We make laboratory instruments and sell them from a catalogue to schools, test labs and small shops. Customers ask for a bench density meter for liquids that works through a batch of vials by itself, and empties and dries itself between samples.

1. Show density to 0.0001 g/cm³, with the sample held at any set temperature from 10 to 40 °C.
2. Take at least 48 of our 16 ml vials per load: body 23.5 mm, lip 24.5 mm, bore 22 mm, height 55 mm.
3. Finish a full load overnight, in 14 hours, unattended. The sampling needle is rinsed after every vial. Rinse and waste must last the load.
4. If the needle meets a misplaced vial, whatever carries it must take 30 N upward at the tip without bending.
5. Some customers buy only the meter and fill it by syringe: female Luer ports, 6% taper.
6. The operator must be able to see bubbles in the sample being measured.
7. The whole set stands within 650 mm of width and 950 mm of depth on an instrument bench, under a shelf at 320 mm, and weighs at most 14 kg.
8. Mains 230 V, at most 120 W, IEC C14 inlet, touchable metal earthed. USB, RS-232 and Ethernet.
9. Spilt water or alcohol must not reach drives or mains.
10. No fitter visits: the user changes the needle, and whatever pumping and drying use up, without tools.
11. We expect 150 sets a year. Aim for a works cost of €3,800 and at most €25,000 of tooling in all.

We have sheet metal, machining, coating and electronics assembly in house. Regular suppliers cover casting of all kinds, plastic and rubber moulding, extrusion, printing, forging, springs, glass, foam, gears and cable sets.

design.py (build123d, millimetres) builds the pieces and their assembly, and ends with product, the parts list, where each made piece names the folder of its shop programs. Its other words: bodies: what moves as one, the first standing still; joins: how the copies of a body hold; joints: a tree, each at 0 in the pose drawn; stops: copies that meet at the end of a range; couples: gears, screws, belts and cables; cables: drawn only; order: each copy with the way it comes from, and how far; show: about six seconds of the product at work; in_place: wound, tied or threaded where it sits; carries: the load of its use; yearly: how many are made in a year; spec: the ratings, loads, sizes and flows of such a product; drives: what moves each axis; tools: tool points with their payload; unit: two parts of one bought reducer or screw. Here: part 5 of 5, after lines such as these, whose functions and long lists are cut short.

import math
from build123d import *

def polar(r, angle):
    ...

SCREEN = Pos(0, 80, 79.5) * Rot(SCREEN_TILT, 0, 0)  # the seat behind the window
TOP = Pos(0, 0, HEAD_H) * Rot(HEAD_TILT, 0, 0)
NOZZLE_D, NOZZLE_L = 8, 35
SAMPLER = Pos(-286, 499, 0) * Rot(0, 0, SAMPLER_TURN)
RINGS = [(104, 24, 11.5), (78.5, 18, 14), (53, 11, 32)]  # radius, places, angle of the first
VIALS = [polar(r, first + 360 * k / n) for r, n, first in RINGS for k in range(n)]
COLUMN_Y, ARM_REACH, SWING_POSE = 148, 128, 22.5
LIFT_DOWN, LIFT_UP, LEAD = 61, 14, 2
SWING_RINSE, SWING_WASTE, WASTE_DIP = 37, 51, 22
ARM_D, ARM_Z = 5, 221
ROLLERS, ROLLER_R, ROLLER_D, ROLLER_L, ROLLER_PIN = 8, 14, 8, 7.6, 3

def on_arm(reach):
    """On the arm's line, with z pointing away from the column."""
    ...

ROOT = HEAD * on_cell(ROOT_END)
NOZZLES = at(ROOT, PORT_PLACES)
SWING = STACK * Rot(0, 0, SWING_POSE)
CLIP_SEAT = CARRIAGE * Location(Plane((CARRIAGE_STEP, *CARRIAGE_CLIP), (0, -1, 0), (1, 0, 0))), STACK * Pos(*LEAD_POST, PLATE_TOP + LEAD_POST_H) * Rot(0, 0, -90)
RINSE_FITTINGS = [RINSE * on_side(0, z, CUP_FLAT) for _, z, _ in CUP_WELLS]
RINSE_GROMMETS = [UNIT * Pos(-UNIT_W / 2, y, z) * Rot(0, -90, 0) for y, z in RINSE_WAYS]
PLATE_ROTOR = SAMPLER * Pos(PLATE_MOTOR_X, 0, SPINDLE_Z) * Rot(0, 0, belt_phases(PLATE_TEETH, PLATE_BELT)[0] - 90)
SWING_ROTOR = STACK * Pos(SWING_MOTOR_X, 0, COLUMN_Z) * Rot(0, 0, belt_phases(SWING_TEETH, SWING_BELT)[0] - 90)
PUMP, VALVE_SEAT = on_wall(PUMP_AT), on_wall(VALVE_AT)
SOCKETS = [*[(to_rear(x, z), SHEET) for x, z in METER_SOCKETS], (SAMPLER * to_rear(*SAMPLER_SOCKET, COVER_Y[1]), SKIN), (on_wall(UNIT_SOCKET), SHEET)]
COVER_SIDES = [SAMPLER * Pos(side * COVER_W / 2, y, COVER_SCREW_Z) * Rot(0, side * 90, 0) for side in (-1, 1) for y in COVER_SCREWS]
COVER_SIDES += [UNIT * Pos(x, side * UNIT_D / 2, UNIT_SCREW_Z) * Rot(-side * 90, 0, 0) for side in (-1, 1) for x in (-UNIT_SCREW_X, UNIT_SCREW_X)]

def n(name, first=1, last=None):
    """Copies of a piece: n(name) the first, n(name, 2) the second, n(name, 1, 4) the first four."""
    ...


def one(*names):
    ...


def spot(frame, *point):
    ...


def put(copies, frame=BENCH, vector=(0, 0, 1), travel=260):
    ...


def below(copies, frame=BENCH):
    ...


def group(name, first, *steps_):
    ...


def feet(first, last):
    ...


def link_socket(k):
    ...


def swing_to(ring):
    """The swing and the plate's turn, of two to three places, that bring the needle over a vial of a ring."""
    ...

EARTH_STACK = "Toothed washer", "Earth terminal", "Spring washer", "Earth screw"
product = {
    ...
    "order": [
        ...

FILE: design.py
        group("chassis", one("Meter chassis"), put(n("Rear nut", 1, 4), vector=(0, -1, 0)), below(n("Earth nut", 1, 2)), below(n("Shield nut", 1, 2)), below(n("Short standoff", 1, 4)), *feet(1, 4),
              put(one("Lead grommet"), vector=(0, 1, 0)), put(n("Lead grommet", 2)), put(one("Exhaust fan"), vector=(0, 1, 0)), put(n("Fan screw", 1, 4), vector=(0, -1, 0)),
              put(one("Fan hood"), vector=(0, 1, 0)), put(n("Small toothed washer", 2), vector=(0, 1, 0)), put(n("Fan hood screw", 1, 2), vector=(0, 1, 0)), put(one("Mains inlet"), vector=(0, 1, 0)), put(n("Inlet screw", 1, 2), vector=(0, 1, 0)), *link_socket(1), *link_socket(2),
              {"put": one("Power board"), "path": [[0, -10, 0], [0, 0, 3], [0, -410, 0]]}, put(n("Board screw", 1, 4)), put(one("Power supply")), below(n("Supply screw", 1, 4)),
              *[put(n(name, 1, 2)) for name in EARTH_STACK], put(one("Supply shield")), put(n("Shield screw", 1, 2))),
        group("meter", one("Meter body"), below(one("Display gasket"), SCREEN), below(["@display frame"], SCREEN), below(n("Frame screw", 1, 4), SCREEN),
              put(["@cell module"]), put(one("Head")), below(n("Toothed washer", 4)), below(n("Head screw", 1, 4)), put(one("Sight glass"), TOP), put(one("Blue panel"), TOP), put(["@ports"], ROOT), put(n("Nozzle screw", 1, 2), ROOT), put(one("Port foam"), ROOT),
              put(one("Port plate"), ROOT), put(n("Port screw", 1, 2), ROOT), put(n("Luer plug", 1, 2), ROOT), *[below(n(name, 3)) for name in EARTH_STACK], below(["@chassis"]), below(n("Chassis screw", 1, 6)), put(n("Link plug", 1, 2), vector=(0, 1, 0))),
        group("spindle", one("Spindle"), below(one("Spindle bearing inner ring", "Spindle bearing outer ring")), put([*n("Spindle bearing inner ring", 2), *n("Spindle bearing outer ring", 2)]), put(one("Spindle housing"))),
        group("carriage", one("Carriage"), below(n("Rod bush", 1, 2)), put(n("Rod bush", 3, 4)), put(one("Flag pin"), SAMPLER, (0, 1, 0)), below(one("Stop pin")), put([*n("Column bearing inner ring", 2), *n("Column bearing outer ring", 2)]),
              put(one("Column bearing inner ring", "Column bearing outer ring")), put(n("Keeper screw", 1, 2)), put(one("Column")), below(one("Spacer sleeve")), below(one("Swing flag")),
              put(n("Light fork", 2), SAMPLER, (0, 1, 0)), below(n("Fork screw", 2)), put(one("Swing motor", "Swing motor shaft")), below(n("Swing motor screw", 1, 4)),
              below(one("Swing pulley")), below(one("Column washer")), below(one("Column screw")), put(n("Pulley screw", 4), SWING, (1, 0, 0)), below(n("Motor pulley", 2)), put(n("Pulley screw", 2), SWING_ROTOR, (1, 0, 0)), {"put": one("Swing belt"), "in_place": "wound"},
              put(one("Lead clip"), SAMPLER, (0, 1, 0)), put(one("Clip screw"), CLIP_SEAT[0])),
        group("top plate", one("Top plate"), below(one("Column bush")), below(one("Fork spacer")), below(one("Lift fork")), below(one("Lift fork screw"))),
        group("drive", one("Drive plate"), below(n("Long standoff", 1, 4)), put(n("Grommet", 1, 2)), below(one("Lift motor", "Lead screw", "Lead nut")), put(n("Motor screw", 5, 8)), put(one("Plate motor", "Plate motor shaft")), below(n("Motor screw", 1, 4)),
              put(["@spindle"]), put(n("Housing screw", 1, 4)), below(one("Index disc")), below(one("Plate pulley")), below(one("Spindle washer")), below(one("Spindle screw")), put(n("Pulley screw", 3), SAMPLER, (1, 0, 0)), put(one("Light fork"), SAMPLER, (1, 0, 0)), below(one("Fork screw")),
              below(one("Motor pulley")), put(one("Pulley screw"), PLATE_ROTOR, (1, 0, 0)), {"put": one("Plate belt"), "in_place": "wound"}, put(n("Guide rod", 1, 2)), below(n("Rod foot screw", 1, 2)), put(n("Stop ring", 1, 2)),
              put(["@carriage"]), put(n("Nut screw", 1, 2)), put(n("Stop ring", 3, 4)), put(["@top plate"]), put(n("Rod top screw", 1, 2)), put(one("Sampler board")), put(n("Board screw", 17, 20)),
              below(n("Pillar", 1, 4)), put(n("Pillar screw", 1, 4)), put(one("Lead post")), below(one("Post screw")), put(n("Lead clip", 2)), put(n("Clip screw", 2))),
        group("cover", one("Sampler cover"), put(one("Deck plug")), put(one("Hood gasket")), put(one("Deck collar")), put(one("Rinse cup", "Waste cup")), below(n("Cup screw", 1, 4)), put(one("Waste cap")),
              put([*one("Rinse fitting", "Waste fitting"), *n("Drain fitting", 2)], RINSE_FITTINGS[0]), put(n("Link socket", 3), SOCKETS[2][0]), put(n("Socket nut", 3), SOCKETS[2][0], (0, 0, -1), 20)),
        group("rack", one("Rack hub"), below(one("Rack disc")), below(one("Rack floor")), put(n("Rack spacer", 1, 6)), below(n("Rack floor screw", 1, 9)), put(n("Rack disc", 2)), put(n("Rack screw", 1, 9)), below(n("Rack foot", 1, 6))),
        group("seat", one("Rack seat"), put(one("Drive pin"))),
        group("needle", one("Needle"), put(one("Needle collar")), put(one("Needle sleeve"))),
        group("arm", one("Arm"), below(one("Tube clip"), on_arm(0)), put(one("Needle clamp"), on_arm(0)), put(n("Cross pin", 2)), put(["@needle"]), put(one("Thumb screw"), on_arm(0))),
        group("sampler", one("Plinth"), *feet(5, 9), *[put(n("Cover nut", k), COVER_SIDES[k - 1], (0, 0, -1), 20) for k in range(1, 5)], put(["@drive"]), below(n("Toothed washer", 8)), below(n("Pillar screw", 5, 8)), put(["@cover"]),
              put(n("Toothed washer", 5), COVER_SIDES[0]), *[put(n("Cover screw", k, k + 1), COVER_SIDES[k]) for k in (1, 3)], put(one("Lift hood")), put(one("Small toothed washer")), put(n("Hood screw", 1, 2)), put(one("Column wiper")), put(["@seat"]), put(one("Seat screw"), SAMPLER, (1, 0, 0)), put(["@rack"]), put(one("Rack nut")), put(n("Vial", 1, len(VIALS))),
              put(one("Cross head")), put(one("Cross pin"), SWING, (1, 0, 0)), put(["@arm"], on_arm(0)), put(one("Arm screw")), put(n("Link plug", 3), SOCKETS[2][0])),
        group("rotor", one("Pump rotor"), *[put(n("Roller", k + 1), PUMP, (*polar(1, 360 * k / ROLLERS), 0)) for k in range(ROLLERS)], put(n("Roller pin", 1, ROLLERS), PUMP)),
        group("dryer", one("Dryer base"), below(n("Dryer fitting", 1, 2)), put(one("Dryer seal")), put(one("Riser")), put(one("Riser nut")), put(one("Dryer tube")), put(one("Silica gel"))),
        group("cap", one("Dryer cap"), below(n("Dryer seal", 2))),
        group("pump cover", one("Pump cover"), put(["@dryer"]), below(n("Toothed washer", 7)), below(n("Dryer screw", 1, 2)), put(["@cap"])),
        group("pump unit", one("Pump case"), *feet(10, 13), *[put(n("Cover nut", k), COVER_SIDES[k - 1], (0, 0, -1), 20) for k in range(5, 9)], below(n("Short standoff", 9, 12)),
              put(one("Small grommet") + n("Lead grommet", 3), PUMP), put(n("Small grommet", 2, 3), RINSE_GROMMETS[0]), put(one("Valve"), PUMP), put(n("Valve screw", 1, 2), PUMP, (0, 0, -1), 20), put(n("Link socket", 4), PUMP), put(n("Socket nut", 4), PUMP, (0, 0, -1), 20), put(one("Pump board")), put(n("Board screw", 9, 12)),
              {"put": one("Pump motor", "Pump motor shaft"), "path": [[-30, 0, 0], [0, 0, 120]]}, put(one("Pump block"), PUMP), put(n("Block screw", 1, 4), PUMP),
              {"put": one("Air pump"), "path": [[-45, 0, 0], [0, 0, 120]]}, put(one("Rinse pump")), below(n("Air pump screw", 1, 4)),
              put(["@rotor"], PUMP), put(one("Rotor screw")), below(n("Pump connector", 1, 2)), {"put": one("Pump tube"), "in_place": "threaded"}, put(n("Shoe screw", 1, 2)), put(one("Pump shoe")), put(n("Shoe nut", 1, 2)),
              put(one("Pump window"), PUMP), put(n("Window screw", 1, 2), PUMP), put(["@pump cover"]), put(n("Toothed washer", 6), COVER_SIDES[4]), *[put(n("Cover screw", k, k + 1), COVER_SIDES[k]) for k in (5, 7)], put(n("Link plug", 4), PUMP)),
        group("jar lid", one("Jar lid"), below(one("Float switch")), put(one("Float nut"))),
        {"put": ["@meter"]}, put(["@sampler"], travel=300), put(["@pump unit"], travel=300), put(one("Waste jar", "Rinse bottle"), travel=300), put(["@jar lid"]), put(one("Bottle lid")),
    ],
    "show": [
        {"move": {"swing": swing_to(RINGS[2])["swing"]}, "seconds": 0.3},
        {"move": {"lift": -LIFT_DOWN}, "seconds": 0.9},
        {"move": {"pump": 540}, "seconds": 0.9, "steady": True},
        {"move": {"lift": 0}, "seconds": 0.7},
        {"move": {"swing": SWING_WASTE}, "seconds": 0.8},
        {"move": {"lift": -WASTE_DIP}, "seconds": 0.4},
        {"move": {"lift": 0}, "seconds": 0.4},
        {"move": {"swing": SWING_RINSE}, "seconds": 0.2},
        {"move": {"lift": -LIFT_DOWN}, "seconds": 0.7},
        {"move": {"lift": LIFT_UP - 1}, "seconds": 0.7},
        {"move": swing_to(RINGS[0]), "seconds": 1},
        {"move": {"lift": -LIFT_DOWN}, "seconds": 0.9},
        {"move": {"lift": 0}, "seconds": 0.7},
    ],
    "carries": [{"on": ["Rack floor-1"], "newtons": 10}],
    "spec": {
        "grams": 11500,
        "volts": 230,
        "watts": 120,
        "hot": {"Peltier element-1": 60},  # its warm face; the cell is held at 10 to 40 C
        "loads": [{"on": "Needle clamp-1", "newtons": 30, "way": [0, 0, 1], "at": spot(SWING, 0, -ARM_REACH, ARM_Z)}],
        "flows": [{"of": "water", "bar": 1, "in": spot(NOZZLES[0], 0, 0, NOZZLE_L + 1), "out": spot(NOZZLES[1], 0, 0, NOZZLE_L + 1), "bore": 1}],
    },
}
